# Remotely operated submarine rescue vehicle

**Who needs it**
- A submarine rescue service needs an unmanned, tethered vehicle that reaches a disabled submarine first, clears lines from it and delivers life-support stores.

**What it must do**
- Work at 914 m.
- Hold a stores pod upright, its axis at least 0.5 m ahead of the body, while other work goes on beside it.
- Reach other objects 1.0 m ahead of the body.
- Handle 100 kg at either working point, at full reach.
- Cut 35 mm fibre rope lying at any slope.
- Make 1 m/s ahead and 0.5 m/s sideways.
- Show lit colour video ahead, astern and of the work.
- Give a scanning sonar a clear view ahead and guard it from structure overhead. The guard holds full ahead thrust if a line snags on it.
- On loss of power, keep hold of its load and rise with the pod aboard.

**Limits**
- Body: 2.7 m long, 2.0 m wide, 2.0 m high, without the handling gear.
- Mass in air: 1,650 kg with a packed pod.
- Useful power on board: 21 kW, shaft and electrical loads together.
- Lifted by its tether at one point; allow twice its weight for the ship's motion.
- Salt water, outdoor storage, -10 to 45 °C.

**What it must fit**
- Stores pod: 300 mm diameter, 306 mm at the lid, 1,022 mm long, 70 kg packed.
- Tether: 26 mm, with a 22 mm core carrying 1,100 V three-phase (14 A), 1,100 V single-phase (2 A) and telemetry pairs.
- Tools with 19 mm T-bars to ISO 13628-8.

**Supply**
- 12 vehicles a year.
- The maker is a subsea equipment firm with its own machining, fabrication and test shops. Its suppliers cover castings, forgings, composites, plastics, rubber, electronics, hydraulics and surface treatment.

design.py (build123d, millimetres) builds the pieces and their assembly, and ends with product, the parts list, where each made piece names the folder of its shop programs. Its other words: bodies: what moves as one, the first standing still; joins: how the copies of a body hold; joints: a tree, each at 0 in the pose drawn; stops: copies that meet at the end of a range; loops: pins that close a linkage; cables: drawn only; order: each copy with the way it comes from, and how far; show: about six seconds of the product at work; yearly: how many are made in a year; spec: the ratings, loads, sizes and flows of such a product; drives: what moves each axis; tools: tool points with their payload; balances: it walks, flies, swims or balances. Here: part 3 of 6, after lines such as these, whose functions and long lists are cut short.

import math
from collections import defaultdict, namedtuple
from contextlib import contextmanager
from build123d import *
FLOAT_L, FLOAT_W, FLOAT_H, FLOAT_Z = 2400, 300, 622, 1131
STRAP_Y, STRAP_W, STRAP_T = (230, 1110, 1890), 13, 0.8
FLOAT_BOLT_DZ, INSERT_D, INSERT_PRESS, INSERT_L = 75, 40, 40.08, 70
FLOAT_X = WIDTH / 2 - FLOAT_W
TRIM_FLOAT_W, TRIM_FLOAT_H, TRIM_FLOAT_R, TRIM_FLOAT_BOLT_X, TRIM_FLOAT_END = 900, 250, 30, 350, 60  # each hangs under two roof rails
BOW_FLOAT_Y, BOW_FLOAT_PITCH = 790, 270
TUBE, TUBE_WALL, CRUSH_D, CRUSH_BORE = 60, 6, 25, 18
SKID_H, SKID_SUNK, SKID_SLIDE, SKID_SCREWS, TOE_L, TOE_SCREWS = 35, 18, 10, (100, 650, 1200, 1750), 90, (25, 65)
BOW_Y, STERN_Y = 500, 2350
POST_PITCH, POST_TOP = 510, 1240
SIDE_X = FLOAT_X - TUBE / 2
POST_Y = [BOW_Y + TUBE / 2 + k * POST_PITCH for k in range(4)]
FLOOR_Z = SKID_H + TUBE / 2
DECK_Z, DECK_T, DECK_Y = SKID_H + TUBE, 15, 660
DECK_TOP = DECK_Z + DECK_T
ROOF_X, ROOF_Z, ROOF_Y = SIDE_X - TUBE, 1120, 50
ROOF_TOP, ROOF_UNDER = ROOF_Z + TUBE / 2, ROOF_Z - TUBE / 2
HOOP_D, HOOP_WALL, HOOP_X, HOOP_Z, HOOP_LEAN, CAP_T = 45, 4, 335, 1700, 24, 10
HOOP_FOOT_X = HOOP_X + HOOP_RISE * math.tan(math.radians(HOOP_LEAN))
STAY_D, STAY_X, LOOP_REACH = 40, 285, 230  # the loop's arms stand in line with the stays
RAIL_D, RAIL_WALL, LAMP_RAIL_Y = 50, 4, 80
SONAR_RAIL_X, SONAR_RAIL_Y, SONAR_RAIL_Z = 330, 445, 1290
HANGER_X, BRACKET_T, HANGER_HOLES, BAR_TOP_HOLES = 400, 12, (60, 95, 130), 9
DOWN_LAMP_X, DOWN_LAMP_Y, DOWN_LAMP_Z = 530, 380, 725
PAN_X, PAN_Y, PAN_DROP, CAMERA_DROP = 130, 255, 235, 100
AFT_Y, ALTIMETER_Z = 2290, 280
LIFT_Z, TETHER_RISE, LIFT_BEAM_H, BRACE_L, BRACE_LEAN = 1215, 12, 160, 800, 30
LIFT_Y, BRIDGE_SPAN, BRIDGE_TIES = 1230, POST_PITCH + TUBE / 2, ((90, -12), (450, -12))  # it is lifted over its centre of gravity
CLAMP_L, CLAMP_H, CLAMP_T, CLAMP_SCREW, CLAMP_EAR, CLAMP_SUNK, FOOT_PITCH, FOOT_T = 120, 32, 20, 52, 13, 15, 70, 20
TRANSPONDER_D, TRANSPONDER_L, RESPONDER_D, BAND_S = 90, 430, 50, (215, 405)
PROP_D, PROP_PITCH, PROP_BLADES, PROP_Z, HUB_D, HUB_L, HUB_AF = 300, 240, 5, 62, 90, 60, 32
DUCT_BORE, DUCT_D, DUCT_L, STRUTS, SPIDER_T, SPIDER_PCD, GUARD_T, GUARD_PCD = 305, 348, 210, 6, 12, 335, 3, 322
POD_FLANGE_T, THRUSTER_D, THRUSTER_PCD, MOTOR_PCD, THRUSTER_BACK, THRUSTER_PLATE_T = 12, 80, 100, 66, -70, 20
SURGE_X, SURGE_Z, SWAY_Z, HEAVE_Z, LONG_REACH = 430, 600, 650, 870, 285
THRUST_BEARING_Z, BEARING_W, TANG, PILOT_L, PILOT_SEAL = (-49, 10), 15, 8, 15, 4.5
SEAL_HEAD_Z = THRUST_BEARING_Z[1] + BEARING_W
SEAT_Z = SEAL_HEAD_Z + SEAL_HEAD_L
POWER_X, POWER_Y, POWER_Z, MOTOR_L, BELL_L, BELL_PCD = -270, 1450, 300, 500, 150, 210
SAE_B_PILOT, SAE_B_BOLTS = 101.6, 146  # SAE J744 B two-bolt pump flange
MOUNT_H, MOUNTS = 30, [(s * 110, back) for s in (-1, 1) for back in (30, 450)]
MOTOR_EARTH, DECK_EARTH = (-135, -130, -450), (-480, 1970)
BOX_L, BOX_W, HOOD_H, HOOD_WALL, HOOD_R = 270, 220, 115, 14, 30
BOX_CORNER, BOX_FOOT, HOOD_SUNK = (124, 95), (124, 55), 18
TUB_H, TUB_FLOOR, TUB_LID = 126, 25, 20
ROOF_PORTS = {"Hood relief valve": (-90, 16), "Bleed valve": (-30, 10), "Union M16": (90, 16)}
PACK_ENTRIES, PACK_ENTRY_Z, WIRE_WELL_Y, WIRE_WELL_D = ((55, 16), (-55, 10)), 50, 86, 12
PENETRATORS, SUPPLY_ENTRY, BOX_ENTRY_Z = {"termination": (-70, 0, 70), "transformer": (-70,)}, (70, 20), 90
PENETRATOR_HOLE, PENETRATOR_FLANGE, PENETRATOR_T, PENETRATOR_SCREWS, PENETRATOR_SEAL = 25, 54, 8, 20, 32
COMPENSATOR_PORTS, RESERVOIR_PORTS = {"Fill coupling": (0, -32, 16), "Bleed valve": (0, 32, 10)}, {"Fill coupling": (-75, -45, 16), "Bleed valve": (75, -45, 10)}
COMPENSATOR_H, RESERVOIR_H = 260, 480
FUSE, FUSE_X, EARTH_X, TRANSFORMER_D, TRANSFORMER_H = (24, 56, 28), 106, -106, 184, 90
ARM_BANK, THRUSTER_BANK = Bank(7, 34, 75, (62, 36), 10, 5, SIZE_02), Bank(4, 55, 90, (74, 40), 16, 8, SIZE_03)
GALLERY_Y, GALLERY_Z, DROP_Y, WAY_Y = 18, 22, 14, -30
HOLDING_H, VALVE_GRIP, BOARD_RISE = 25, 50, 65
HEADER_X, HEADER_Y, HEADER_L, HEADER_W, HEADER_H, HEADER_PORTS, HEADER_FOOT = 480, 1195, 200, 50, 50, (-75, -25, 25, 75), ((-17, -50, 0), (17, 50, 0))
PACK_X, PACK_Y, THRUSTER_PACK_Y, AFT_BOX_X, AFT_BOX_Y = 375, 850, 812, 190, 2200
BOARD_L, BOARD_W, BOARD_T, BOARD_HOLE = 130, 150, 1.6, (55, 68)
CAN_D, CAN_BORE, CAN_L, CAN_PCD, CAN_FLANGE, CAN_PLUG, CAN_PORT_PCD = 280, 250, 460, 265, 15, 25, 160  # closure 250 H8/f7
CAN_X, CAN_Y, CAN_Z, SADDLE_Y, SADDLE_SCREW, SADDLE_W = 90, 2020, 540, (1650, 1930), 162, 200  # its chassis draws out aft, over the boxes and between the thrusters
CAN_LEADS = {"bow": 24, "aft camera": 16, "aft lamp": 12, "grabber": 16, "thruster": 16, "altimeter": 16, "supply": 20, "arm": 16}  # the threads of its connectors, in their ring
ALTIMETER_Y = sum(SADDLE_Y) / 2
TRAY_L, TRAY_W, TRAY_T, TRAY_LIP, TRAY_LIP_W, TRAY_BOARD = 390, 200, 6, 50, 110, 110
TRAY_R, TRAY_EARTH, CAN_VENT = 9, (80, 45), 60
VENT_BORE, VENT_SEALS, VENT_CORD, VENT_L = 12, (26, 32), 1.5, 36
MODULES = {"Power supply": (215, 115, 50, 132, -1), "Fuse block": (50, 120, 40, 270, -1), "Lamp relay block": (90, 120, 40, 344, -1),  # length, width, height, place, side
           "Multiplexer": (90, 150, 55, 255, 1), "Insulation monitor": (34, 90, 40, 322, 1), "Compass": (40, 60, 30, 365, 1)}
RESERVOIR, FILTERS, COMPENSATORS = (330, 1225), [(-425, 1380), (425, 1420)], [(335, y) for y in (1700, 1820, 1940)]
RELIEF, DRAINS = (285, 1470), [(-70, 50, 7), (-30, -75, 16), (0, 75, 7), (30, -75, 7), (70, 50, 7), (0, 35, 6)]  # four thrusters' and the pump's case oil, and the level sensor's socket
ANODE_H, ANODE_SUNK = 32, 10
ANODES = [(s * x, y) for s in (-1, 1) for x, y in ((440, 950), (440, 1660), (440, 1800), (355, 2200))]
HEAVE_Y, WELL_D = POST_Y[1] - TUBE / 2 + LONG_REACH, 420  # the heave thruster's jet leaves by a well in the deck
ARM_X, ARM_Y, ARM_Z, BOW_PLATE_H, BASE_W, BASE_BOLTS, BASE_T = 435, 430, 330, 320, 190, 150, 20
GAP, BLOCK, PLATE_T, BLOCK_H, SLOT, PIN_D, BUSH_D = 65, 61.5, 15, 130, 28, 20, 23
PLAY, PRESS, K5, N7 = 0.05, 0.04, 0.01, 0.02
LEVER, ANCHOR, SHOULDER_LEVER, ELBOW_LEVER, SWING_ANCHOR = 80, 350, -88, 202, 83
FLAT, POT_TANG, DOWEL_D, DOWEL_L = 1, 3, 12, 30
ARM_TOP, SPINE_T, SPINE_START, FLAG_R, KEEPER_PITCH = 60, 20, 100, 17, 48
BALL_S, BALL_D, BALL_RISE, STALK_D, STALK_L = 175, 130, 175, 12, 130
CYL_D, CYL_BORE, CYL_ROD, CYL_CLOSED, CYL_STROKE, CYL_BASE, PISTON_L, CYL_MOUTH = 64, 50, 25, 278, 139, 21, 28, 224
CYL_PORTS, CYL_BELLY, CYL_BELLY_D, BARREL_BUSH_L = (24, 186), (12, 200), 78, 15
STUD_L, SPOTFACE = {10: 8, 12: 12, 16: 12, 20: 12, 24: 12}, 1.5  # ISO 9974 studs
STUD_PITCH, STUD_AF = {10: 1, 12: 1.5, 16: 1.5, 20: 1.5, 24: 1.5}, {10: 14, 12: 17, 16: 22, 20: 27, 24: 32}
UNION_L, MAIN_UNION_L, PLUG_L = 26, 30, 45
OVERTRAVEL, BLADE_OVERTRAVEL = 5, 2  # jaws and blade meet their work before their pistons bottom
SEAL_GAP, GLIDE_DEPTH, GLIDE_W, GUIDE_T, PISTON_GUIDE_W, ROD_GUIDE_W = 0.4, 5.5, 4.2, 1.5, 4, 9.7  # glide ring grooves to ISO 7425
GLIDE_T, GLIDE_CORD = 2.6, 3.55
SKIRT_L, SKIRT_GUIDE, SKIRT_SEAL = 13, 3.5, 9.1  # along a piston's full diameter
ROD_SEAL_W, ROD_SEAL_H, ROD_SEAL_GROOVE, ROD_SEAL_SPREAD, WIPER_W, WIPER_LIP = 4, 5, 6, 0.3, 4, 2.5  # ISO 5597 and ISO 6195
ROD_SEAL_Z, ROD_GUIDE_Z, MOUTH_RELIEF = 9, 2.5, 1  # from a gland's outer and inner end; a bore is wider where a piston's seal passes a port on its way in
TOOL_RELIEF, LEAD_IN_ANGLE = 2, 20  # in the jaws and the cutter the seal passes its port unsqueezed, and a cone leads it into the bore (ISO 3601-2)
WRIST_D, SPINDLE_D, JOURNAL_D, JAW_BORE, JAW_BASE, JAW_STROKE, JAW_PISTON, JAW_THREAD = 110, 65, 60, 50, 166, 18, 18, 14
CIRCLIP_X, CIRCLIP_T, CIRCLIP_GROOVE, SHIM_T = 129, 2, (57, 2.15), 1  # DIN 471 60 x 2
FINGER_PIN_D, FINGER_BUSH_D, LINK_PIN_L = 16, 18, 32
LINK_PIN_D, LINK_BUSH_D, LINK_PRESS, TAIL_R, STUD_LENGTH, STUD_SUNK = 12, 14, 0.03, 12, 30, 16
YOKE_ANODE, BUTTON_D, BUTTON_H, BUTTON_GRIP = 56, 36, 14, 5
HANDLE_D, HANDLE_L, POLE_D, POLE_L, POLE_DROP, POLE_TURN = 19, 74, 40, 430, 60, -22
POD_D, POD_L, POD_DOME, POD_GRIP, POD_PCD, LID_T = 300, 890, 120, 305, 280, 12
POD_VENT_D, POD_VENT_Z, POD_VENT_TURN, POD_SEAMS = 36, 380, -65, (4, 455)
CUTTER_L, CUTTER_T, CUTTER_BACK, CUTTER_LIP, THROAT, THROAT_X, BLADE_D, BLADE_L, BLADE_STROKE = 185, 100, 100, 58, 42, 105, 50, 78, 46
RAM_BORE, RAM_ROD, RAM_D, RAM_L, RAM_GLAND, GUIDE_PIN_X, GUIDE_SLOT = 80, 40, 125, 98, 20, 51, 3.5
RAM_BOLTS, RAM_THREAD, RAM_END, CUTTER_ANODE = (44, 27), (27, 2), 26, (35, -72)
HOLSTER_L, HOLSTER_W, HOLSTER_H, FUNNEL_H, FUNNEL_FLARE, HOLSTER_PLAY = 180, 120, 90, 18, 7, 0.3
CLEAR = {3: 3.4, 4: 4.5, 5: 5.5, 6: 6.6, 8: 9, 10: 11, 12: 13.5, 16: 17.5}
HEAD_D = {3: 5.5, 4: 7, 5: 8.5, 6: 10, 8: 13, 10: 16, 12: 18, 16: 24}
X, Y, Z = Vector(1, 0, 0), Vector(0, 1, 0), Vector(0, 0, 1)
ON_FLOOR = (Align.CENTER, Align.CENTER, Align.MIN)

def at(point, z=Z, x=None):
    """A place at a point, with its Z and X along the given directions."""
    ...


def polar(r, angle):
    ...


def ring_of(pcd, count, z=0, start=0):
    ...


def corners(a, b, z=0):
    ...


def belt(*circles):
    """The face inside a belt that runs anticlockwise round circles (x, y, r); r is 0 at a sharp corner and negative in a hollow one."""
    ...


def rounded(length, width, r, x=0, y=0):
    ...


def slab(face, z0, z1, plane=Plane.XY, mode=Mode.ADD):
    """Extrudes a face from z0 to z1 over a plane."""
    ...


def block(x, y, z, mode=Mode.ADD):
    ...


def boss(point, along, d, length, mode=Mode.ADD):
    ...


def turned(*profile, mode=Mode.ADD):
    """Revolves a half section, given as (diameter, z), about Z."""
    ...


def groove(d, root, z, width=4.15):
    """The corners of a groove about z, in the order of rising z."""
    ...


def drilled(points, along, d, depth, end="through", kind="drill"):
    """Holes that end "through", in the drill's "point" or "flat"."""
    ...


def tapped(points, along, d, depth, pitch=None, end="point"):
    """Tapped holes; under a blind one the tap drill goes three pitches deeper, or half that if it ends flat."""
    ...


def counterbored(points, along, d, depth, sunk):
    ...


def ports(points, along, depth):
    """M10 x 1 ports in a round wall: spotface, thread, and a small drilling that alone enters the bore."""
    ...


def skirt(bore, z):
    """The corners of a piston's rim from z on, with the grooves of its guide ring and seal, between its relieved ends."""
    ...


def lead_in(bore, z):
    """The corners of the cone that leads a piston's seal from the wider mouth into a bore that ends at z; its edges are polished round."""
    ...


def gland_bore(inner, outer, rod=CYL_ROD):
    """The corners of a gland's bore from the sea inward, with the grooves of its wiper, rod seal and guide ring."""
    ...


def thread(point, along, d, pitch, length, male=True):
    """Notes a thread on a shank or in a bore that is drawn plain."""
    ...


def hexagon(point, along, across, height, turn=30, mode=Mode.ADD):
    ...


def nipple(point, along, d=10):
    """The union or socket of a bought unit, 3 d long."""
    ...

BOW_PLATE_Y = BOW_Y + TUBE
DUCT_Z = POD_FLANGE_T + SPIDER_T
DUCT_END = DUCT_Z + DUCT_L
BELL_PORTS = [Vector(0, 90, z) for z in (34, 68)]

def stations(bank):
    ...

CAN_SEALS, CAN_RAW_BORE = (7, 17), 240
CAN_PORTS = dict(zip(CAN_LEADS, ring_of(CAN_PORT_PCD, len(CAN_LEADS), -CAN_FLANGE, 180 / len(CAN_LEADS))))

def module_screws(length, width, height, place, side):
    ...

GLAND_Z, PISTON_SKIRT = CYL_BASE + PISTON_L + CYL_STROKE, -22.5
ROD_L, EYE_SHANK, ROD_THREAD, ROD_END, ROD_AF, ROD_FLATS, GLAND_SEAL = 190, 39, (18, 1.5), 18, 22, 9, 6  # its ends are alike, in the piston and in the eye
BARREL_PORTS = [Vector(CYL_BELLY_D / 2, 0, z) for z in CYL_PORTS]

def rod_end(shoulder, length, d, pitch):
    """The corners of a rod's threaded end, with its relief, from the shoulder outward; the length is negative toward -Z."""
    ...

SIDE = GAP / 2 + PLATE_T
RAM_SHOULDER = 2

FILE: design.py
def make_holster():
    with BuildPart() as holster:  # it drains by the window in the plate that it stands on
        with BuildSketch():
            Rectangle(HOLSTER_W, HOLSTER_L)
            Rectangle(HOLSTER_W - 2 * TUBE_WALL, HOLSTER_L - 2 * TUBE_WALL, mode=Mode.SUBTRACT)
        extrude(amount=HOLSTER_H)
    return holster.part


def make_holster_liner():
    w, length = CUTTER_T + 2 * HOLSTER_PLAY, CUTTER_BACK + CUTTER_LIP + 2 * HOLSTER_PLAY
    with BuildPart() as liner:  # its funnel leads the cutter home
        slab(rounded(HOLSTER_W - 2 * (TUBE_WALL + HOLSTER_PLAY), HOLSTER_L - 2 * (TUBE_WALL + HOLSTER_PLAY), 3), 2, HOLSTER_H)
        slab(rounded(HOLSTER_W - 1, HOLSTER_L - 1, 3), HOLSTER_H, HOLSTER_H + FUNNEL_H)
        block((-w / 2, w / 2), (-length / 2, length / 2), (0, HOLSTER_H), Mode.SUBTRACT)
        with BuildSketch(Plane.XY.offset(HOLSTER_H)):
            Rectangle(w, length)
        with BuildSketch(Plane.XY.offset(HOLSTER_H + FUNNEL_H)):
            Rectangle(w + 2 * FUNNEL_FLARE, length + 2 * FUNNEL_FLARE)
        loft(mode=Mode.SUBTRACT)
    return liner.part


def make_cutter_blade():
    d, edge = BLADE_D - 2 * PLAY, RAM_SHOULDER + BLADE_L
    with BuildPart() as blade:  # with its edge along X
        turned((0, RAM_SHOULDER), (d - 1, RAM_SHOULDER), (d, RAM_SHOULDER + 0.5), (d, edge), (0, edge))
        for s in (-1, 1):
            split(bisect_by=Plane((0, 0, edge), z_dir=(0, s, 1)), keep=Keep.BOTTOM)
        slab(belt((0, 0, 3.1), (0, GUIDE_PIN_X + 1, 3.1)), -d, GUIDE_SLOT - d / 2, Plane.XZ, Mode.SUBTRACT)  # the guide pin runs here
        fillet([e for e in blade.edges() if abs(e.center().Y + GUIDE_SLOT - d / 2) < 0.01 and e.center().Z > RAM_SHOULDER + 1], 0.5)
        tapped([(0, 0, RAM_SHOULDER)], Z, RAM_THREAD[0], RAM_END + 3, RAM_THREAD[1])
    return blade.part


def make_cutter_anvil():
    with BuildPart() as anvil:
        turned((0, 0), (BLADE_D - 2, 0), (BLADE_D - 2 * PLAY, 1), (BLADE_D - 2 * PLAY, 19.5), (BLADE_D - 1, 20), (0, 20))
        tapped([(0, 0, 0)], Z, 8, 12)
    return anvil.part


RAM_FLOOR = -RAM_GLAND - 10 - BLADE_OVERTRAVEL - BLADE_STROKE - 22
RAM_SKIRT = RAM_FLOOR + 5


def make_cutter_ram():
    rod, face = RAM_ROD - PLAY, RAM_FLOOR + 22
    with BuildPart() as ram:
        turned((0, RAM_FLOOR), (RAM_BORE - 3, RAM_FLOOR), *skirt(RAM_BORE, RAM_SKIRT), (RAM_BORE - 3, face), (rod, face), (rod, RAM_SHOULDER - 3), (rod - 2.2, RAM_SHOULDER), *rod_end(RAM_SHOULDER, RAM_END, *RAM_THREAD))
        drilled(ring_of(43, 2, RAM_FLOOR), Z, 6, 6, end="point")  # for a pin spanner
    return ram.part


def make_cutter_gland():
    wide, inner = RAM_BORE + TOOL_RELIEF, -RAM_GLAND - 10
    plug = wide - PLAY
    with BuildPart() as gland:
        turned((plug - 2, inner), (plug, inner + 1), *groove(plug, wide - 5, -RAM_GLAND - 5), (plug, -RAM_GLAND), (RAM_D, -RAM_GLAND), (RAM_D, -0.5), (RAM_D - 1, 0), *gland_bore(inner, 0, RAM_ROD))
        drilled(corners(*RAM_BOLTS), -Z, CLEAR[12], RAM_GLAND)
    return gland.part


RAM_PORTS = [Vector(0, -RAM_D / 2, z) for z in (RAM_FLOOR + 3, -RAM_GLAND - 12)]


def make_cutter_barrel():
    back, wide = -RAM_GLAND - RAM_L, RAM_BORE + TOOL_RELIEF
    with BuildPart() as barrel:
        turned((0, back), (RAM_D - 4, back), (RAM_D, back + 2), (RAM_D, -RAM_GLAND), (wide + 1.5, -RAM_GLAND), (wide, -RAM_GLAND - 2), *lead_in(RAM_BORE, -RAM_GLAND - 17), (RAM_BORE, RAM_FLOOR), (0, RAM_FLOOR))
        drilled(corners(*RAM_BOLTS, back), Z, CLEAR[12], RAM_L)
        ports(RAM_PORTS, Y, 23.5)
    return barrel.part

# ---------------------------------------------------------------- What the hands hold


def make_stores_pod():
    with BuildPart() as pod:  # sealed, and packed with stores
        with BuildSketch(Plane.XZ):
            Ellipse(POD_D / 2, POD_DOME)
            Rectangle(POD_D, POD_L, align=(Align.CENTER, Align.MIN))
            split(bisect_by=Plane.YZ)
        revolve(axis=Axis.Z)
        for z in POD_SEAMS:  # its girth welds
            turned(*groove(POD_D + 2, POD_D - 1.6, z, 3), mode=Mode.SUBTRACT)
        out = Vector(*polar(1, POD_VENT_TURN))
        boss(out * (POD_D / 2 - 3) + Z * POD_VENT_Z, out, POD_VENT_D, 5)  # its vent plug
        hexagon(out * (POD_D / 2 + 2) + Z * POD_VENT_Z, -out, 12, 4, mode=Mode.SUBTRACT)
    return pod.part


def make_pod_lid():
    with BuildPart() as lid:
        turned((0, 0), (POD_D + 4, 0), (POD_D + 6, 1), (POD_D + 6, LID_T - 1), (POD_D + 4, LID_T), (0, LID_T))
        drilled(ring_of(POD_PCD, 6, LID_T), -Z, 12, 4, end="flat")
    return lid.part


def make_pole_handle():
    with BuildPart() as handle:  # a T-bar, held from the side
        boss((-HANDLE_L / 2, 0, 0), X, HANDLE_D + 0.2, HANDLE_L)
        boss((0, 0, -POLE_DROP), Z, HANDLE_D, POLE_DROP)
        with Locations((0, 0, -POLE_DROP)):
            Sphere(26)
        boss((*polar(15, POLE_TURN), -POLE_DROP), Vector(*polar(1, POLE_TURN)), POLE_D, 20, Mode.SUBTRACT)
    return handle.part


def make_hook_pole():
    with BuildPart() as pole:
        boss((15, 0, -POLE_DROP), X, POLE_D, POLE_L - 15)
        hook = belt((POLE_L - 10, 0, 8), (POLE_L + 35, 0, 8), (POLE_L + 45, 32, 8), (POLE_L + 12, 52, 5), (POLE_L + 22, 22, -10))
        slab(hook, -5, 5, Plane.XZ.shift_origin((0, 0, -POLE_DROP)))
    return pole.part


def make_line_float():
    with BuildPart() as ball:
        with Locations((0, 0, BALL_RISE - ARM_TOP)):
            Sphere(BALL_D / 2)
        tapped([(0, 0, BALL_RISE - ARM_TOP - BALL_D / 2)], Z, STALK_D, STALK_L - SPINE_T - (BALL_RISE - ARM_TOP - BALL_D / 2), end="through")
    return ball.part


# ---------------------------------------------------------------- Lamps, cameras and acoustics: each stands on a foot with two M8

SIGHT_Z = 50


def foot():
    slab(rounded(92, 24, 6), 0, FOOT_T)


def foot_threads():
    tapped([(s * FOOT_PITCH / 2, 0, 0) for s in (-1, 1)], Z, 8, FOOT_T, end="through")


def make_housing(d, length, head):
    """A lamp or camera that looks along X."""
    with BuildPart() as housing:
        foot()
        block((-15, 15), (-8, 8), (FOOT_T, SIGHT_Z))
        boss((-length / 2, 0, SIGHT_Z), X, d, length)
        boss((length / 2 - 30, 0, SIGHT_Z), X, head, 30)
        boss((length / 2 - 8, 0, SIGHT_Z), X, head - 14, 8, Mode.SUBTRACT)
        nipple((-length / 2, 0, SIGHT_Z), -X, 8)
        foot_threads()
    return housing.part


def make_down_lamp():
    with BuildPart() as lamp:
        foot()
        turned((0, FOOT_T), (46, FOOT_T), (46, 55), (54, 58), (54, 72), (0, 72))
        nipple((22, 0, 40), X, 7)
        boss((-21, 0, 38), -X, HEAD_D[6], 6)  # the screw that locks its bezel
        hexagon((-27, 0, 38), X, 5, 3, mode=Mode.SUBTRACT)
        foot_threads()
    return lamp.part


def make_lamp_dome():
    with BuildPart() as dome:
        boss((0, 0, 72), Z, 52, 68)
        fillet(dome.edges().sort_by(Axis.Z)[-1], 24)
    return dome.part


def make_oval_lamp():
    with BuildPart() as lamp:
        foot()
        slab(belt((0, -34, 42), (0, 34, 42)), FOOT_T, 55)
        fillet(lamp.edges().group_by(Axis.Z)[-1], 8)
        boss((0, 0, 47), Z, 36, 8, Mode.SUBTRACT)
        nipple((32, 45, FOOT_T), -Z, 6)
        foot_threads()
    return lamp.part


def make_sonar_base():
    with BuildPart() as base:
        foot()
        boss((0, 0, FOOT_T), Z, 56, 100)
        slab(belt((0, FOOT_T), (95, FOOT_T), (95, FOOT_T + 8), (25, 110), (0, 110)), -5, 5, Plane.YZ)
        boss((0, 0, 70), Z, 30.2, 50, Mode.SUBTRACT)
        nipple((-27, 0, 50), -X, 8)
        foot_threads()
    return base.part


def make_sonar_head():
    with BuildPart() as head:  # looks along -Y
        boss((0, 0, 70.2), Z, 30, 160)
        slab(rounded(230, 86, 12, 0, 167), -35, 30, Plane.XZ)
        slab(rounded(200, 56, 10), 224, 244)
        for x, z, _ in corners(92, 22):
            boss((x, -30, 167 + z), -Y, 10, 8)
    return head.part


def make_sonar_face():
    with BuildPart() as face:
        slab(rounded(212, 66, 8, 0, 167), 30, 35, Plane.XZ)
        drilled([(x, -30, 167 + z) for x, z, _ in corners(92, 22)], -Y, 10, 5)
    return face.part


def make_strobe():
    with BuildPart() as strobe:
        foot()
        turned((0, FOOT_T), (80, FOOT_T), (80, 90), (70, 100), (20, 100), (20, 140), (120, 140), (120, 148), (100, 154), (0, 154))
        foot_threads()
    return strobe.part


JUNCTION_PORTS = [(-35, y, z) for z in (34, 54, 74, 94) for y in (-27, 0, 27)]


def make_bow_junction():
    with BuildPart() as junction:
        foot()
        slab(rounded(70, 84, 8), FOOT_T, 106)
        for port in JUNCTION_PORTS:
            nipple(port, -X, 8)
        foot_threads()
    return junction.part


def make_depth_sensor():
    with BuildPart() as sensor:
        foot()
        boss((-110, 0, 52), X, 70, 135)
        nipple((-110, 0, 52), -X, 7)
        foot_threads()
    return sensor.part


def make_altimeter():
    with BuildPart() as altimeter:
        foot()
        turned((0, FOOT_T), (50, FOOT_T), (50, 130), (58, 135), (58, 160), (0, 160))
        nipple((24, 0, 50), X, 7)
        foot_threads()
    return altimeter.part


def make_pan_case():
    with BuildPart() as case:
        foot()
        turned((0, FOOT_T), (100, FOOT_T), (100, 165), (90, 175), (40.2, 175), (40.2, 130), (0, 130))
        nipple((0, -49, 60), -Y, 8)
        foot_threads()
    return case.part


def make_tilt_case():
    with BuildPart() as case:
        boss((0, 0, 130.2), Z, 40, PAN_DROP - 130.2)
        boss((-45, 0, PAN_DROP), X, 84, 90)
        boss((0, 0, PAN_DROP), X, 30.2, 45, Mode.SUBTRACT)
    return case.part


def make_tilt_arm():
    with BuildPart() as arm:
        boss((0.2, 0, PAN_DROP), X, 30, SIGHT_Z)
        slab(belt((0, PAN_DROP, 28), (FOOT_PITCH / 2, PAN_DROP + CAMERA_DROP, 14), (-FOOT_PITCH / 2, PAN_DROP + CAMERA_DROP, 14)), SIGHT_Z, SIGHT_Z + 10, Plane.YZ)
        drilled([(SIGHT_Z, s * FOOT_PITCH / 2, PAN_DROP + CAMERA_DROP) for s in (-1, 1)], X, CLEAR[8], 10)
    return arm.part


def make_transponder():
    d, length = TRANSPONDER_D, TRANSPONDER_L
    with BuildPart() as transponder:
        turned((0, 0), (d - 8, 0), (d, 4), *[p for z in (135, 155, 290) for p in groove(d, d - 4, z, 4)], (d, length - 90), (d - 6, length - 84), (64, length - 82), (64, length - 16), (70, length - 14), (70, length - 3), (64, length), (0, length))
    return transponder.part


# The transponders lie on the hoop's leg: their axes, across that leg
TRANSPONDER_AT = ((HOOP_D + TRANSPONDER_D) / 2, 0)
TO_LEG, TO_TRANSPONDER = (HOOP_D + RESPONDER_D) / 2, (TRANSPONDER_D + RESPONDER_D) / 2
RESPONDER_AT = polar(TO_LEG, -math.degrees(math.acos((TO_LEG**2 + TRANSPONDER_AT[0] ** 2 - TO_TRANSPONDER**2) / (2 * TO_LEG * TRANSPONDER_AT[0]))))


def make_band_clamp():
    with BuildPart() as band:
        for out, mode in ((STRAP_T - 0.2, Mode.ADD), (-0.2, Mode.SUBTRACT)):  # drawn tight
            slab(belt((0, 0, HOOP_D / 2 + out), (*RESPONDER_AT, RESPONDER_D / 2 + out), (*TRANSPONDER_AT, TRANSPONDER_D / 2 + out)), -7, 7, mode=mode)
        block((TRANSPONDER_AT[0] - 12, TRANSPONDER_AT[0] + 12), (TRANSPONDER_D / 2 + 0.1, TRANSPONDER_D / 2 + 2.4), (-7, 7))  # the buckle
    return band.part


# ---------------------------------------------------------------- Standard parts


def make_screw(d, length):
    with BuildPart() as screw:  # ISO 4762
        turned((0, -length), (d - 1.2, -length), (d, 0.6 - length), (d, 0), (HEAD_D[d], 0), (HEAD_D[d], 0.9 * d), (HEAD_D[d] - 0.2 * d, d), (0, d))
        with BuildSketch(Plane.XY.offset(d)):
            RegularPolygon({4: 3, 5: 4, 6: 5, 8: 6, 10: 8, 12: 10, 16: 14}[d] / 2, 6, major_radius=False)
        extrude(amount=-0.55 * d, mode=Mode.SUBTRACT)
    return screw.part


def make_set_screw():
    with BuildPart() as screw:  # ISO 4026
        turned((0, -12), (4.8, -12), (6, -11.4), (6, 0), (0, 0))
        with BuildSketch():
            RegularPolygon(1.5, 6, major_radius=False)
        extrude(amount=-4.5, mode=Mode.SUBTRACT)
    return screw.part


def make_lock_nut():
    with BuildPart() as nut:  # ISO 7040 M16
        hexagon((0, 0, 0), Z, 24, 14.8)
        turned((0, 14.8), (22.6, 14.8), (19.2, 19.6), (0, 19.6))
        boss((0, 0, 0), Z, 16, 19.6, Mode.SUBTRACT)
    return nut.part


def make_nut():
    with BuildPart() as nut:  # ISO 4032 M12
        hexagon((0, 0, 0), Z, 18, 10.8, 0)
        turned((12, 0), (18, 0), (22, 1.6), (22, 9.2), (18, 10.8), (12, 10.8), mode=Mode.INTERSECT)
    return nut.part


def make_ring(bore, d, height, z=0):
    """A washer, sleeve, bush, pane, dowel or bearing ring."""
    with BuildPart() as ring:
        turned((bore, z), (d, z), (d, z + height), (bore, z + height))
    return ring.part


def make_spring_pin():
    d, half = DOWEL_D + PRESS, DOWEL_L / 2
    with BuildPart() as pin:  # ISO 8752
        turned((d - 5, -half), (d - 1, -half), (d, 2 - half), (d, half - 2), (d - 1, half), (d - 5, half))
        block((-0.5, 0.5), (0, d), (-half, half), Mode.SUBTRACT)
    return pin.part


def make_link_pin():
    with BuildPart() as pin:  # ISO 8734
        Cylinder(LINK_PIN_D / 2, LINK_PIN_L)
        chamfer(pin.edges().filter_by(GeomType.CIRCLE), 0.4)
    return pin.part


def make_wrapped_bush(bore, d, length, lead):
    with BuildPart() as bush:  # ISO 3547
        Cylinder(d / 2, length, align=ON_FLOOR)
        chamfer(bush.edges().filter_by(GeomType.CIRCLE), lead, lead * math.tan(math.radians(20)), reference=bush.faces().filter_by(GeomType.CYLINDER)[0])
        Cylinder(bore / 2, 3 * length, mode=Mode.SUBTRACT)
        chamfer(bush.edges().filter_by(GeomType.CIRCLE).filter_by(lambda e: abs(e.radius - bore / 2) < 0.01), 0.1 * (d - bore))
        with Locations((0, -d / 2, 0)):
            Box(0.1 + 0.008 * d, d, 3 * length, mode=Mode.SUBTRACT)  # the joint
    return bush.part


def make_flanged_bush(bore, d, length, flange):
    wall = (d - bore) / 2
    with BuildPart() as bush:  # ISO 3547; the flange, as thick as the wall, stands on z = 0
        with Locations((0, 0, -length)):
            Cylinder(d / 2, length + wall, align=ON_FLOOR)
        chamfer(bush.edges().filter_by(GeomType.CIRCLE).sort_by(Axis.Z)[0], 0.6, 0.6 * math.tan(math.radians(20)), reference=bush.faces().filter_by(GeomType.CYLINDER)[0])
        Cylinder(flange / 2, wall, align=ON_FLOOR)
        Cylinder(bore / 2, 3 * length, mode=Mode.SUBTRACT)
        fillet(bush.edges().filter_by(GeomType.CIRCLE).group_by(Axis.Z)[-1].sort_by(SortBy.RADIUS)[0], 0.9 * wall)
        with Locations((0, -flange / 2, 0)):
            Box(0.1 + 0.008 * d, flange, 3 * length, mode=Mode.SUBTRACT)  # the joint
    return bush.part


def make_rod_seal(rod):
    r, w = rod / 2, ROD_SEAL_W
    m = r + w / 2
    with BuildPart() as seal:  # its heel lies at z = 0, and its lips open toward the oil and press on rod and groove
        with BuildSketch(Plane.XZ):
            with BuildLine():  # heel, outer lip, the open U, inner lip; the flanks stand back behind the lips
                Polyline((m, 0.55 * ROD_SEAL_H), (m - 0.2 * w, ROD_SEAL_H), (r + 0.12 * w, ROD_SEAL_H), (r - ROD_SEAL_SPREAD, 0.82 * ROD_SEAL_H), (r + 0.05 * w, 0.4 * ROD_SEAL_H), (r + 0.02 * w, 0.06 * ROD_SEAL_H), (r + 0.07 * w, 0),
                         (r + 0.93 * w, 0), (r + 0.98 * w, 0.06 * ROD_SEAL_H), (r + 0.95 * w, 0.4 * ROD_SEAL_H), (r + w + ROD_SEAL_SPREAD, 0.82 * ROD_SEAL_H), (r + 0.88 * w, ROD_SEAL_H), (m + 0.2 * w, ROD_SEAL_H), (m, 0.55 * ROD_SEAL_H))
            make_face()
            fillet(vertices().sort_by(lambda v: abs(v.X - m) + abs(v.Z - 0.55 * ROD_SEAL_H))[0], 0.1 * w)
        revolve(axis=Axis.Z)
    return seal.part


def make_wiper(rod):
    d, seal, heel = rod - PLAY, rod + 2 * ROD_SEAL_W, -WIPER_LIP
    with BuildPart() as wiper:  # as fitted: its lip ends at z = 0
        turned((d, 0), (d, -1), (d + 1, heel), (d + 1, heel - WIPER_W), (seal, heel - WIPER_W), (seal, heel), (d + 2.6, heel), (d + 1, 0))
    return wiper.part


def make_guide_ring(bore, width):
    with BuildPart() as ring:  # a strip, sprung into its groove
        turned((bore, 0.1 - width / 2), (bore + 2 * GUIDE_T, 0.1 - width / 2), (bore + 2 * GUIDE_T, width / 2 - 0.1), (bore, width / 2 - 0.1))
        block((-1, 1), (0, bore), (-width, width), Mode.SUBTRACT)
    return ring.part


def make_glide_ring(face, way):
    """It slides on the diameter face; its O-ring, drawn unsqueezed, lies inside (-1) or outside (1) of it."""
    with BuildPart() as ring:
        add(make_ring(*sorted((face, face + 2 * way * GLIDE_T)), GLIDE_W - 0.2, 0.1 - GLIDE_W / 2))
        Torus(face / 2 + way * (GLIDE_T + GLIDE_CORD / 2 - 0.1), GLIDE_CORD / 2)
    return ring.part


def make_o_ring(bore, cord=3):
    with BuildPart() as ring:
        Torus((bore + cord) / 2, cord / 2)
    return ring.part


def make_circlip():
    with BuildPart() as clip:  # DIN 471
        add(make_ring(CIRCLIP_GROOVE[0], JOURNAL_D + 8, CIRCLIP_T))
        block((-2, 2), (0, JOURNAL_D), (0, CIRCLIP_T), Mode.SUBTRACT)
    return clip.part


def make_key():
    with BuildPart() as key:  # DIN 6885 A 6 x 6 x 32
        slab(belt((0, PROP_Z + 17, 3), (0, PROP_Z + 43, 3)), -12.5, -6.5, Plane.XZ)
    return key.part


def make_union(d, bore, length):
    """A hose union, bulkhead connector or plug, with its thread toward -Z."""
    shank = STUD_L[d]
    with BuildPart() as union:
        boss((0, 0, 0), -Z, d, shank)
        hexagon((0, 0, 0), Z, STUD_AF[d], 7)
        if length:
            turned((0, 7), (d + 1, 7), (d + 1, 11), (d + 3, 11), (d + 3, length - 2), (d, length), (0, length))
        if bore:
            boss((0, 0, -shank), Z, bore, shank + length, Mode.SUBTRACT)
        thread((0, 0, 0), -Z, d, STUD_PITCH[d], shank)
    return union.part


def make_standoff(length, stud):
    with BuildPart() as standoff:
        hexagon((0, 0, 0), Z, 7, length)
        boss((0, 0, 0), -Z, 4, stud)
        thread((0, 0, 0), -Z, 4, 0.7, stud)
        tapped([(0, 0, length)], -Z, 4, 9)
    return standoff.part


def make_ring_terminal():
    with BuildPart() as terminal:  # its barrel lies along X
        slab(belt((0, 0, 5), (9, -2), (9, 2)), 0, 1)
        boss((8, 0, 2.5), X, 4.5, 9)
        drilled([(0, 0, 0)], Z, 5.3, 1)
    return terminal.part


def make_stalk():
    with BuildPart() as stalk:
        boss((0, 0, 0), -Z, STALK_D, STALK_L)
    return stalk.part


def make_anode():
    with BuildPart() as anode:
        turned((0, 0), (110, 0), (110, 12), (80, ANODE_H), (0, ANODE_H))
        counterbored([(0, 0, ANODE_H)], -Z, 10, ANODE_H, ANODE_SUNK)
    return anode.part


def make_button_anode():
    with BuildPart() as anode:
        turned((0, 0), (BUTTON_D, 0), (BUTTON_D, 6), (BUTTON_D - 10, BUTTON_H), (0, BUTTON_H))
        counterbored([(0, 0, BUTTON_H)], -Z, 6, BUTTON_H, BUTTON_H - BUTTON_GRIP)
    return anode.part


# ---------------------------------------------------------------- Where each copy goes, in the order of assembly

PLACES, BODIES, THREADS = defaultdict(list), defaultdict(list, frame=[]), {}
JOINS, JOINTS, STOPS, LOOPS, DRIVES, STEPS = [], [], [], [], [], [[]]
WHERE = {}  # each copy's place
WORLD = Location()


def spot(place, *point):
    return (place * Pos(*point)).position


def aim(place, direction):
    return spot(place, *direction) - place.position


def listed(vector):
    return [round(v, 10) + 0 for v in vector]


def enter(piece, place, body):
    PLACES[piece].append(place)
    name = f"{piece}-{len(PLACES[piece])}"
    BODIES[body].append(name)
    WHERE[name] = place
    return name


def put(piece, places, body="frame", way=Z, travel=100, join=None, to=(), **words):
    """Puts copies of a piece in, from a way in the piece's own axes, and joins each to those named."""
    names = []
    for place in places if isinstance(places, list) else [places]:
        names.append(enter(piece, place, body))
        step = words or {"from": listed(aim(place, way)), "travel": travel}
        if len(names) > 1 and STEPS[-1][-1] == {"put": STEPS[-1][-1]["put"], **step}:
            STEPS[-1][-1]["put"].append(names[-1])
        else:
            STEPS[-1].append({"put": [names[-1]], **step})
        JOINS.extend([names[-1], other, join] for other in to)
    return names if isinstance(places, list) else names[0]


def put_unit(parts, way, travel=100):
    """Puts in the parts (piece, place, body) of one bought unit, from a way in the first part's axes."""
    names = [enter(*part) for part in parts]
    STEPS[-1].append({"put": names, "from": listed(aim(parts[0][1], way)), "travel": travel})
    return names


@contextmanager
def group(name, way=None, travel=None, **words):
    """What is built on the bench and then put in as one."""
    STEPS.append([])
    yield
    steps = STEPS.pop()
    STEPS[-1] += [{"group": name, "steps": steps}, {"put": ["@" + name], **(words or {"from": listed(way), "travel": travel})}]


def by_the_stern(lift, across=0):
    """A way in through the open stern, and down on to the deck."""
    return [[0, 0, lift], *([[across, 0, 0]] if across else []), [0, STERN_Y - POST_Y[1] + 200, 0]]


def screws(d, length, frame, points, out, body="frame"):
    lock = " with thread lock" if (d, length) in ((5, 12), (6, 16), (8, 20)) else ""  # too short to keep their preload
    return put(f"Screw M{d}x{length}{lock}", [frame * at(p, out) for p in points], body, travel=length + 5)


def unions(frame, points, out, body="frame", d=10):
    put(f"Union M{d}", [frame * at(p - out * SPOTFACE, out) for p in points], body, travel=20)


def dowels(frame, points, out, body, *seats):
    """Spring pins that end flush at points; a drift takes them out again, through the hole."""
    put("Spring pin", [frame * at(Vector(p) - out * (DOWEL_L / 2), out) for p in points], body, travel=35, join="press", to=seats)


def o_ring(bore, place, body="frame"):
    return put(f"O-ring {bore}x3", place, body, travel=40)


def piston_seals(bore, place, body):
    """place: where the piston's skirt begins."""
    put(f"Piston seal {bore}", place * Pos(0, 0, SKIRT_SEAL), body, travel=40)
    put(f"Piston guide ring {bore}", place * Pos(0, 0, SKIRT_GUIDE), body, way=-Z, travel=40)


def gland_seals(frame, inner, outer, body, pieces=("Rod seal", "Rod guide ring", "Wiper")):
    seal, guide, wiper = pieces
    put(seal, frame * at((0, 0, outer - ROD_SEAL_Z - (ROD_SEAL_GROOVE - ROD_SEAL_H) / 2), -Z), body, way=-Z, travel=40)
    put(guide, frame * Pos(0, 0, inner + ROD_GUIDE_Z + ROD_GUIDE_W / 2), body, way=-Z, travel=40)
    put(wiper, frame * Pos(0, 0, outer), body, travel=40)


def hinge(name, on, moves, place, axis, span=None, **words):
    JOINTS.append({"name": name, "type": "hinge", "on": on, "moves": moves, "at": listed(place.position), "axis": listed(aim(place, axis)), **({"range": [round(v, 2) for v in span]} if span else {}), **words})


def slide(name, on, moves, place, axis, span, **words):
    JOINTS.append({"name": name, "type": "slide", "on": on, "moves": moves, "at": listed(place.position), "axis": listed(aim(place, axis)), "range": [round(v, 2) for v in span], **words})


def drive(joint, by, rated, peak, speed, brake=False):
    DRIVES.append({"joint": joint, "by": by, "rated": rated, "peak": peak, "speed": speed, **({"brake": True} if brake else {})})


def weld(name, *others):
    JOINS.extend([name, other, "weld"] for other in others)
    return name


def bearing(piece, place, inner, outer, way):
    return put_unit([(piece + " outer ring", place, outer), (piece + " inner ring", place, inner)], way, 110)


def fit_frame():
    """TIG-welded, then painted."""
    sides, half = (-1, 1), TUBE / 2
    across = lambda x, y, z: at((-x, y, z), X, Z)
    bottom = [put("Bottom rail", at((s * SIDE_X, BOW_Y, FLOOR_Z), Y, Z), way=X) for s in sides]
    floor = [weld(put("Floor rail", across(SIDE_X - half, y, FLOOR_Z), way=X), *bottom) for y in POST_Y + [STERN_Y - half]]
    deck = weld(put("Deck", Pos(0, 0, DECK_Z)), *floor[1:])
    saddles = [weld(put("Saddle", at((CAN_X, y + CLAMP_T / 2, CAN_Z), -Y, X), way=Y), deck) for y in SADDLE_Y]
    weld(put("Altimeter tab", Pos(CAN_X, SADDLE_Y[0] + CLAMP_T / 2, ALTIMETER_Z), way=Y, travel=60), saddles[0])
    posts = [[weld(put("Post", Pos(s * SIDE_X, y, DECK_Z)), rail) for y in POST_Y] for s, rail in zip(sides, bottom)]
    for s, rail, side in zip(sides, bottom, posts):
        for k in (0, 3):
            put("Crush tube", [at((s * (SIDE_X - half), POST_Y[k], FLOAT_Z + t * FLOAT_BOLT_DZ), X * s) for t in sides], join="weld", to=[side[k]])
        for k in (1, 2):
            foot = (s * SIDE_X, POST_Y[k] + half + polar(BRACE_L, BRACE_LEAN)[1], DECK_Z)
            weld(put("Brace", at(foot, (0, *polar(1, 90 + BRACE_LEAN)), (0, *polar(1, BRACE_LEAN))), way=Y * -s), rail, side[k])
    centre = weld(put("Centre post", Pos(0, POST_Y[1], DECK_TOP)), deck)
    bow = weld(put("Bow plate", at((0, BOW_PLATE_Y + BASE_T, ARM_Z), -Y, X), way=-Z, travel=40), posts[0][0], posts[1][0])
    for s in sides:
        weld(put("Floor rail", across(SIDE_X - half, BOW_PLATE_Y + BASE_T + half, ARM_Z + s * (BOW_PLATE_H / 2 - half - 8)), way=-Y), bow)
    anchors = [weld(put("Anchor plate", Pos(0, 0, z), way=-Y), bow) for z in (ARM_Z - SIDE, ARM_Z + GAP / 2)]
    weld(put("Holster", HOLSTER, way=-Y), anchors[1], bow)
    weld(put("Sway plate", SWAY, way=Z), centre)
    weld(put("Heave plate", HEAVE, way=-X), centre)
    for place, side in zip(SURGE, posts):
        weld(put("Surge plate", place), side[3])
    top = [weld(put("Top rail", at((s * ROOF_X, ROOF_Y, ROOF_Z), Y, Z), way=X, travel=200), *side) for s, side in zip(sides, posts)]
    roof = [weld(put("Roof rail", across(ROOF_X - half, y, ROOF_Z), way=X), *top) for y in [PAN_Y, SONAR_RAIL_Y] + POST_Y[1:]]
    weld(roof[2], centre)
    bearers = {y: weld(put("Roof rail", across(ROOF_X - half, y, ROOF_Z), way=X), *top) for y in (BOW_FLOAT_Y + s * BOW_FLOAT_PITCH / 2 for s in sides)}
    for y, rail in (*bearers.items(), *zip(POST_Y[2:], roof[3:])):
        put("Crush tube", [Pos(s * TRIM_FLOAT_BOLT_X, y, ROOF_UNDER) for s in sides], join="weld", to=[rail])
    for s in sides:
        weld(put("Lift beam", at((0, POST_Y[1] + s * half, ROOF_TOP), Y * s, X * -s), way=Y, travel=180), roof[2], centre, *top)
    with group("lamp rail", -Y, 150):
        rail = put("Lamp rail", across(ROOF_X - half, LAMP_RAIL_Y, ROOF_Z))
        for s in sides:
            weld(put("Bar hanger", at((s * HANGER_X - BRACKET_T / 2, LAMP_RAIL_Y, ROOF_Z), X, Y), way=Z * s, travel=120), rail)
    weld(rail, *top)
    stands = [weld(put("Rail stand", at((s * SONAR_RAIL_X, SONAR_RAIL_Y, ROOF_TOP), X * s, Y * s), way=Y), roof[1]) for s in sides]
    weld(put("Sonar rail", across(SONAR_RAIL_X, SONAR_RAIL_Y, SONAR_RAIL_Z), way=X), *stands)
    doubler = weld(put("Roof rail", across(ROOF_X - half, POST_Y[2] + TUBE, ROOF_Z), way=X), *top, roof[3])
    for x in (1 - GAP / 2, GAP / 2 - 1 - PLATE_T):
        for y, rails in ((0, [roof[2]]), (BRIDGE_SPAN, [roof[3], doubler])):
            weld(put("Lift lug", at((x, POST_Y[1] + y, LIFT_Z), X, Y), way=Y), *rails)
    legs = []
    for s, side, leg in zip(sides, posts, HOOP_LEGS):
        weld(put("Lamp tab", Pos(s * SIDE_X, BOW_Y, DOWN_LAMP_Z + CAP_T * (s < 0)) * Rot(0, 90 - 90 * s, 0), way=-Y), side[0])
        cap = weld(put("Post cap", Pos(s * (FLOAT_X - 52.5), POST_Y[0], POST_TOP)), side[0])
        legs.append(weld(put("Hoop leg", leg), cap))
    bar = weld(put("Hoop bar", across(HOOP_X, POST_Y[0], HOOP_Z), way=X), *legs)
    for s in sides:
        weld(put("Hoop stay", at((s * STAY_X, POST_Y[1], ROOF_TOP), (0, -POST_PITCH, HOOP_Z - ROOF_TOP), (0, HOOP_Z - ROOF_TOP, POST_PITCH)), way=Y * s, travel=60), bar, roof[2])
    arms = [weld(put("Loop arm", at((s * STAY_X, POST_Y[0], HOOP_Z), -Y, X * s)), bar) for s in sides]
    weld(put("Loop bar", at((-STAY_X, POST_Y[0] - LOOP_REACH, HOOP_Z), X, Y), way=-X), *arms)
    for s in sides:
        skid = at((s * SIDE_X, BOW_Y, 0), Z, Y)
        toe = at((s * (SIDE_X - half), POST_Y[0], 0), Z, X * -s)
        for piece, place, holes in (("Skid", skid, SKID_SCREWS), ("Skid toe", toe, TOE_SCREWS)):
            put(piece, place, way=-Z)
            put("Skid sleeve", [place * Pos(a, 0, 0) for a in holes], way=-Z, travel=40)
            screws(6, 25, place, [(a, 0, SKID_SUNK - 2) for a in holes], -Z)
    for x, y in ANODES:
        put("Anode", at((x, y, DECK_Z), -Z))
    screws(10, 35, WORLD, [(x, y, DECK_Z - ANODE_H + ANODE_SUNK) for x, y in ANODES], -Z)
    return legs[0]


SWAY = at((TUBE / 2 + THRUSTER_PLATE_T, POST_Y[1] + TUBE / 2 - LONG_REACH, SWAY_Z), X, Y)
HEAVE = at((0, HEAVE_Y, HEAVE_Z), Z, -Y)
HOLSTER = Pos(0, BOW_PLATE_Y - HOLSTER_L / 2, ARM_Z + SIDE)
CUTTER = HOLSTER * at((0, (CUTTER_BACK - CUTTER_LIP) / 2, CUTTER_L), X, -Z)
RAM = CUTTER * at((0, 0, 0), X, Y)
SURGE = [at((s * SURGE_X, POST_Y[3] + TUBE / 2 + THRUSTER_PLATE_T, SURGE_Z), Y, X * s) for s in (-1, 1)]
HOOP_LEGS = [Pos(s * HOOP_FOOT_X, POST_Y[0], POST_TOP + CAP_T) * Rot(0, 0, 90 - 90 * s) * Rot(0, -HOOP_LEAN, 0) for s in (-1, 1)]
POWER = at((POWER_X, POWER_Y, POWER_Z), -Y, X)
PUMP = POWER * Pos(0, 0, BELL_L)
CAN = at((CAN_X, CAN_Y, CAN_Z), -Y, X)
PACKS = {"grabber": Pos(-PACK_X, PACK_Y, DECK_TOP), "thruster": Pos(0, THRUSTER_PACK_Y, DECK_TOP) * Rot(0, 0, 180), "arm": Pos(PACK_X, PACK_Y, DECK_TOP)}
BANKS = {"grabber": ARM_BANK, "thruster": THRUSTER_BANK, "arm": ARM_BANK}
FED_ENDS = {"grabber": (-1, -1), "thruster": (1, -1), "arm": (1, 1)}  # the end of each pack at which its pressure and its tank hose come in
HEADERS = [Pos(s * HEADER_X, HEADER_Y, DECK_TOP) for s in (-1, 1)]  # pressure, tank
CONNECTORS = {10: "Sensor connector", 12: "Lamp connector", 16: "Bulkhead connector", 20: "Supply connector", 24: "Trunk connector"}
EARTH_STUDS = [POWER * at(MOTOR_EARTH, -X, -Z), Pos(*DECK_EARTH, DECK_TOP) * Rot(0, 0, 90)]
BOXES = {"termination": Pos(-AFT_BOX_X, AFT_BOX_Y, DECK_TOP), "transformer": Pos(AFT_BOX_X, AFT_BOX_Y, DECK_TOP)}
TETHER = at((0, LIFT_Y, LIFT_Z), (0, *polar(1, TETHER_RISE)), (0, *polar(1, TETHER_RISE + 90)))
FOOT = [(s * FOOT_PITCH / 2, 0, 0) for s in (-1, 1)]
BARRELS, SWUNG, LENGTHS = {}, {}, {}  # the place of each cylinder and shoulder block, and each cylinder's length from pin to pin


def under_deck(frame, points, length=25):
    screws(8, length, frame, [(x, y, -DECK_T) for x, y, _ in points], -Z)


def fit_vessel(piece, point, holes, height=0, fittings=None):
    place = Pos(*point, DECK_TOP)
    put(piece, place, travel=1100)
    under_deck(place, holes, 35)
    for fitting, (x, y, _) in (fittings or {}).items():
        put(fitting, place * Pos(x, y, height), travel=20)


def earth_stud(place):
    put("Earth terminal", place, travel=20)
    screws(5, 8, place, [(0, 0, 1)], Z)


def fit_header(name, frame):
    with group(name + " header", path=[[0, 0, 3], [0, 20, 0], [math.copysign(300, frame.position.X), 0, 0]]):
        put("Header", frame)
        put("Union M16", [frame * Pos(0, y, HEADER_H) for y in HEADER_PORTS], travel=20)
        for piece, s in (("Union M16", -1), ("Plug M16", 1)):
            put(piece, frame * at((0, s * HEADER_L / 2, GALLERY_Z), Y * s), travel=20)
    under_deck(frame, HEADER_FOOT)


def fit_power_unit():
    fit_vessel("Reservoir", RESERVOIR, ring_of(150, 3, start=90), RESERVOIR_H, RESERVOIR_PORTS)
    fit_vessel("Relief valve", RELIEF, FOOT)
    with group("power unit", path=by_the_stern(3, 60)):
        motor = put_unit([("Motor", POWER, "frame"), ("Motor shaft", POWER, "pump drive")], Z)
        put("Coupling", POWER, "pump drive", join="press", to=motor[1:])
        o_ring(135, POWER * Pos(0, 0, PILOT_SEAL))
        put("Bell housing", POWER, travel=160)
        unions(POWER, BELL_PORTS, Y, d=16)
        screws(12, 35, POWER, ring_of(BELL_PCD, 4, 16, 45), Z)
        with group("pump", aim(PUMP, Z), 100):
            put_unit([("Pump", PUMP, "frame"), ("Pump shaft", PUMP, "pump drive")], Z)
            o_ring(96, PUMP * Pos(0, 0, -PILOT_SEAL))
        screws(12, 35, PUMP, ring_of(SAE_B_BOLTS, 2, 14), Z)
        put("Rubber mount", [Pos(POWER_X + x, POWER_Y + y, DECK_TOP) for x, y in MOUNTS], way=-Z, travel=40)
        earth_stud(EARTH_STUDS[0])
    screws(10, 25, WORLD, [(POWER_X + x, POWER_Y + y, DECK_Z) for x, y in MOUNTS], -Z)
    earth_stud(EARTH_STUDS[1])
    hinge("pump", "frame", "pump drive", POWER, Z)
    drive("pump", motor, 104, 230, 10500)  # 19 kW at 1,750 rpm
    for point in FILTERS:
        fit_vessel("Filter", point, FOOT)
    for point in COMPENSATORS:
        fit_vessel("Compensator", point, FOOT, COMPENSATOR_H, COMPENSATOR_PORTS)
    for name, frame in zip(("pressure", "tank"), HEADERS):
        fit_header(name, frame)
    altimeter = at((CAN_X, ALTIMETER_Y, ALTIMETER_Z), -Z, -X)  # it sounds through a window in the deck, between two floor rails
    put("Altimeter", altimeter, way=X)
    screws(8, 25, altimeter, [(x, 0, -CAP_T) for x, _, _ in FOOT], -Z)

def fit_board(frame, standoff, height):
    put(standoff, [frame * Pos(p) for p in corners(*BOARD_HOLE)], travel=20)
    put("Driver board", frame * Pos(0, 0, height))
    screws(4, 8, frame, corners(*BOARD_HOLE, height + BOARD_T), Z)


def fit_cover(piece, rim, height, grip, screw):
    """A hood or lid, which goes on when all under it is wired."""
    put("Hood seal", rim * Pos(0, 0, -0.9), travel=120)
    put(piece, rim, travel=120)
    screws(8, screw, rim, corners(*BOX_CORNER, grip), Z)
    for fitting, (x, _) in ROOF_PORTS.items():
        put(fitting, rim * Pos(x, 0, height), travel=20)


def fit_valve_pack(name, frame):
    bank, thrusters = BANKS[name], name == "thruster"
    with group(name + " valve pack", Z, 100):
        put("Thruster manifold" if thrusters else "Arm manifold", frame)
        seats = [frame * Pos(x, 0, bank.height) for x in stations(bank)]
        if thrusters:
            put("Thruster valve", seats)
        else:
            put("Holding valve", seats)
            put("Valve", [seat * Pos(0, 0, HOLDING_H) for seat in seats])
        screws(5, 60, frame, [(x + a, b, bank.height + VALVE_GRIP) for x in stations(bank) for a, b in bank.face.screws], Z)
        for k, x in enumerate(stations(bank)):
            spare = name == "grabber" and k == 0
            put("Plug M10" if spare else f"Union M{bank.port}", [frame * at((x, -BOX_W / 2, z), -Y) for z in bank.rows], travel=20)
        for t, fed in zip((1, -1), FED_ENDS[name]):
            for s in (-1, 1):
                put("Union M16" if s == fed else "Plug M16", frame * at((s * BOX_L / 2, t * GALLERY_Y, GALLERY_Z), X * s), travel=20)
        for k, (x, d) in enumerate(PACK_ENTRIES):
            put(f"Plug M{d}" if k and name == "grabber" else CONNECTORS[d], frame * at((x, BOX_W / 2, PACK_ENTRY_Z), Y), travel=20)
        fit_board(frame * Pos(0, 0, bank.height), f"Standoff M4x{BOARD_RISE}", BOARD_RISE)
        fit_cover("Hood", frame * Pos(0, 0, bank.height), HOOD_H, HOOD_H - HOOD_SUNK, 110)
    under_deck(frame, corners(*BOX_FOOT))


def fit_box(name, frame):
    floor, entry = frame * Pos(0, 0, TUB_FLOOR), lambda x: frame * at((x, -BOX_W / 2, BOX_ENTRY_Z), -Y, X)
    with group(name + " box", Z, 100):
        put(name.capitalize() + " box", frame)
        if name == "transformer":
            put(CONNECTORS[SUPPLY_ENTRY[1]], entry(SUPPLY_ENTRY[0]), travel=20)
            put("Transformer", floor)
            screws(8, 80, floor, [(0, 0, 68)], Z)
            holder = floor * Pos(FUSE_X, 0, 0) * Rot(0, 0, 90)
            put("Fuse holder", holder)
            screws(4, 10, holder, [(s * (FUSE[1] / 2 + 7), 0, 5.5) for s in (-1, 1)], Z)
        else:
            put("Terminal strip", [floor * Pos(0, s * 45, 0) for s in (-1, 1)])
            screws(4, 16, floor, corners(80, 45, 8), Z)
        earth_stud(floor * Pos(EARTH_X, 0, 0) * Rot(0, 0, 90))
    under_deck(frame, corners(*BOX_FOOT))
    for x in PENETRATORS[name]:
        with group(f"penetrator {len(PLACES['Penetrator']) + 1}", path=[[0, -25, 0], *by_the_stern(TUB_H)]):
            put("Penetrator", entry(x))
            put(f"O-ring {PENETRATOR_SEAL}x3", entry(x) * Pos(0, 0, 0.9), way=-Z, travel=20)
        put("Screw M5x16", [entry(x) * at(p, Z) for p in corners(PENETRATOR_SCREWS, PENETRATOR_SCREWS, PENETRATOR_T)], path=[[0, -PLUG_L - 10, 0], *by_the_stern(TUB_H)])
    fit_cover("Box lid", frame * Pos(0, 0, TUB_H), TUB_LID, TUB_LID, 35)


def fit_can():
    tray = CAN * at((0, 0, CAN_PLUG), Y, -X)
    with group("electronics can", path=by_the_stern(3)):  # over the boxes and between the thrusters
        put("Can tube", CAN)
        for piece, cap in (("Connector cap", CAN), ("Blind cap", CAN * Pos(0, 0, CAN_L) * Rot(180, 0, 0))):
            with group(piece.lower(), aim(cap, -Z), 440):
                put(piece, cap)
                for z in CAN_SEALS:
                    o_ring(CAN_BORE - 5, cap * Pos(0, 0, z))
                if piece == "Connector cap":
                    for lead, d in CAN_LEADS.items():
                        put(CONNECTORS[d], cap * at(CAN_PORTS[lead], -Z), travel=20)
                    put("Can tray", tray, way=Y)
                    screws(6, 16, tray, [(s * 35, TRAY_T, TRAY_LIP - 14) for s in (-1, 1)], Y)
                    for module, sizes in MODULES.items():
                        face = tray * Pos(0, sizes[3], TRAY_T * (sizes[4] > 0)) * Rot(0, 90 - 90 * sizes[4], 0)
                        put(module, face)
                        screws(4, 10, face, [(x, 0, 5.5) for x, _ in module_screws(*sizes)], Z)
                    fit_board(tray * Pos(0, TRAY_BOARD, TRAY_T), "Standoff M4x15", 15)
                    earth_stud(tray * Pos(*TRAY_EARTH, TRAY_T) * Rot(0, 0, 90))
                else:
                    vent = cap * at((CAN_VENT, 0, -CAN_FLANGE), -Z)
                    with group("vent plug", aim(vent, Z), 45):
                        put("Vent plug", vent)
                        put(f"O-ring {VENT_BORE - 2.5}x{VENT_CORD}", [vent * Pos(0, 0, -z) for z in VENT_SEALS], way=-Z, travel=20)
            screws(6, 25, cap, ring_of(CAN_PCD, 6, -CAN_FLANGE), -Z)
    for y in SADDLE_Y:
        arch = at((CAN_X, y + CLAMP_T / 2, CAN_Z), -Y, X)
        put("Saddle arch", arch, join="clamp", to=["Can tube-1"], way=Y, travel=160)
        screws(8, 30, arch, [(s * SADDLE_SCREW, 15, CLAMP_T / 2) for s in (-1, 1)], Y)


def fit_thruster(name, frame):
    rotor = name + " propeller"
    back, nut = frame * Pos(0, 0, THRUSTER_BACK), PROP_Z + HUB_L
    with group(name + " thruster", aim(frame, Z), 260):
        housing = put("Thruster housing", frame)
        put("Seal seat", frame * Pos(0, 0, SEAT_Z), way=-Z, travel=140, join="press", to=[housing])
        with group(name + " shaft", aim(frame, -Z), 230):
            shaft = put("Propeller shaft", frame, rotor)
            for z, way in zip(THRUST_BEARING_Z, (-Z, Z)):
                rings = bearing("Thrust bearing", frame * Pos(0, 0, z), rotor, "frame", way)
                JOINS.append([rings[1], shaft, "press"])
            put("Seal head", frame * Pos(0, 0, SEAL_HEAD_Z), rotor, travel=140, join="press", to=[shaft])
        JOINS.append([rings[0], housing, "press"])
        put("Wave spring", back * Pos(0, 0, PILOT_L), way=-Z, travel=40)
        with group(name + " motor", aim(frame, -Z), 100):  # its case oil fills the housing
            motor = put_unit([("Thruster motor", back, "frame"), ("Thruster motor shaft", back, rotor)], -Z)
            o_ring(47, back * Pos(0, 0, PILOT_SEAL))
        screws(6, 25, back, ring_of(MOTOR_PCD, 4, -14, 45), -Z)
    with group(name + " duct", aim(frame, Z), 150):
        put("Duct", frame * Pos(0, 0, DUCT_Z))
        put("Duct spider", frame * Pos(0, 0, POD_FLANGE_T), way=-Z)
        screws(5, 30, frame, ring_of(SPIDER_PCD, STRUTS, POD_FLANGE_T), -Z)
    screws(8, 40, frame, ring_of(THRUSTER_PCD, 4, DUCT_Z, 45), Z)
    put("Key", frame, rotor, way=Y, travel=20)
    with group(rotor, aim(frame, Z), 180):
        hub = put("Propeller hub", frame * Pos(0, 0, PROP_Z) * Rot(0, 0, 90), rotor)
        put("Propeller", WHERE[hub], rotor, join="glue", to=[hub])
    put("Large washer M16", frame * Pos(0, 0, nut), rotor)
    put("Lock nut M16", frame * Pos(0, 0, nut + 3), rotor)
    put("Duct guard", frame * Pos(0, 0, DUCT_END))
    screws(5, 16, frame, ring_of(GUARD_PCD, 3, DUCT_END + GUARD_T), Z)
    hinge(name, "frame", rotor, frame, Z)
    drive(name, motor, 35, 38, 7800)  # 12.5 cm3 at 92%, on 197 bar after valve and hoses; at 1,300 rpm the propeller asks 30 N m and gives about 1.3 kN


def lever_angle(length):
    """The angle at a pivot between its cylinder's anchor and its lever."""
    return math.degrees(math.acos((ANCHOR**2 + LEVER**2 - length**2) / (2 * ANCHOR * LEVER)))


def sense(name):
    return -1 if name.endswith("swing") else 1


def swept(name):
    """The range that a cylinder's whole stroke gives its joint."""
    return sorted(sense(name) * (lever_angle(CYL_CLOSED + out) - lever_angle(LENGTHS[name])) for out in (0, CYL_STROKE))


def stroke(name, degrees):
    """How far a cylinder's rod goes out to turn its joint."""
    return round(math.dist((ANCHOR, 0), polar(LEVER, lever_angle(LENGTHS[name]) + sense(name) * degrees)) - LENGTHS[name], 1)


def barrel_bushes(frame, body, seat):
    """They lie at the ends of their bore, where they bend the pin least."""
    put("Barrel bush", [frame * Rot(s * 90, 0, 0) * Pos(0, 0, CYL_D / 2 - 2.5 - BARREL_BUSH_L) for s in (-1, 1)], body, join="press", to=[seat])


def fit_cylinder(name, anchor, pin, side, on, lever, way):
    """A cylinder from an anchor on one body to a pin on another, with its ports toward side."""
    along = (pin - anchor).normalized()
    frame, out = at(anchor, along, side - along * side.dot(along)), (pin - anchor).length - CYL_CLOSED
    tube, ram = name + " barrel", name + " rod"
    shoulder, eye = frame * Pos(0, 0, CYL_BASE + PISTON_L + out), frame * Pos(0, 0, CYL_CLOSED + out) * Rot(90, 0, 0)
    with group(name + " cylinder", way, 160):
        barrel = put("Cylinder barrel", frame, tube)
        barrel_bushes(frame, tube, barrel)
        with group(name + " piston", along, 240):
            piston = put("Cylinder piston", shoulder, ram)
            piston_seals(CYL_BORE, shoulder * Pos(0, 0, PISTON_SKIRT), ram)
            put("Cylinder rod", shoulder, ram)
        with group(name + " gland", along, 240):
            gland = put("Cylinder gland", frame, tube)
            o_ring(CYL_BORE + MOUTH_RELIEF - 5, frame * Pos(0, 0, GLAND_Z + GLAND_SEAL), tube)
            gland_seals(frame, GLAND_Z, CYL_MOUTH + 5, tube)
        seat = put("Rod eye", eye, ram, way=Y)
        put("Eye bush", eye * Pos(0, 0, -12.5) * Rot(0, 0, 90), ram, join="press", to=[seat])  # its joint lies across the load
        unions(frame, BARREL_PORTS, X, tube)
    BARRELS[name], LENGTHS[name] = frame, CYL_CLOSED + out
    hinge(tube, on, tube, frame, Y, (-30, 30))  # it has no stops: the rod and its lever bound its swing
    slide(ram, tube, ram, frame * Pos(0, 0, GLAND_Z), Z, (-out, CYL_STROKE - out))
    LOOPS.append({"between": [ram, lever], "at": listed(pin), "axis": listed(aim(frame, Y))})
    drive(ram, [barrel, piston], 40000 if name.endswith("shoulder") else 30000, 40000, 45, True)  # at 207 bar it pulls 30 kN and pushes 40; a shoulder lifts by pushing
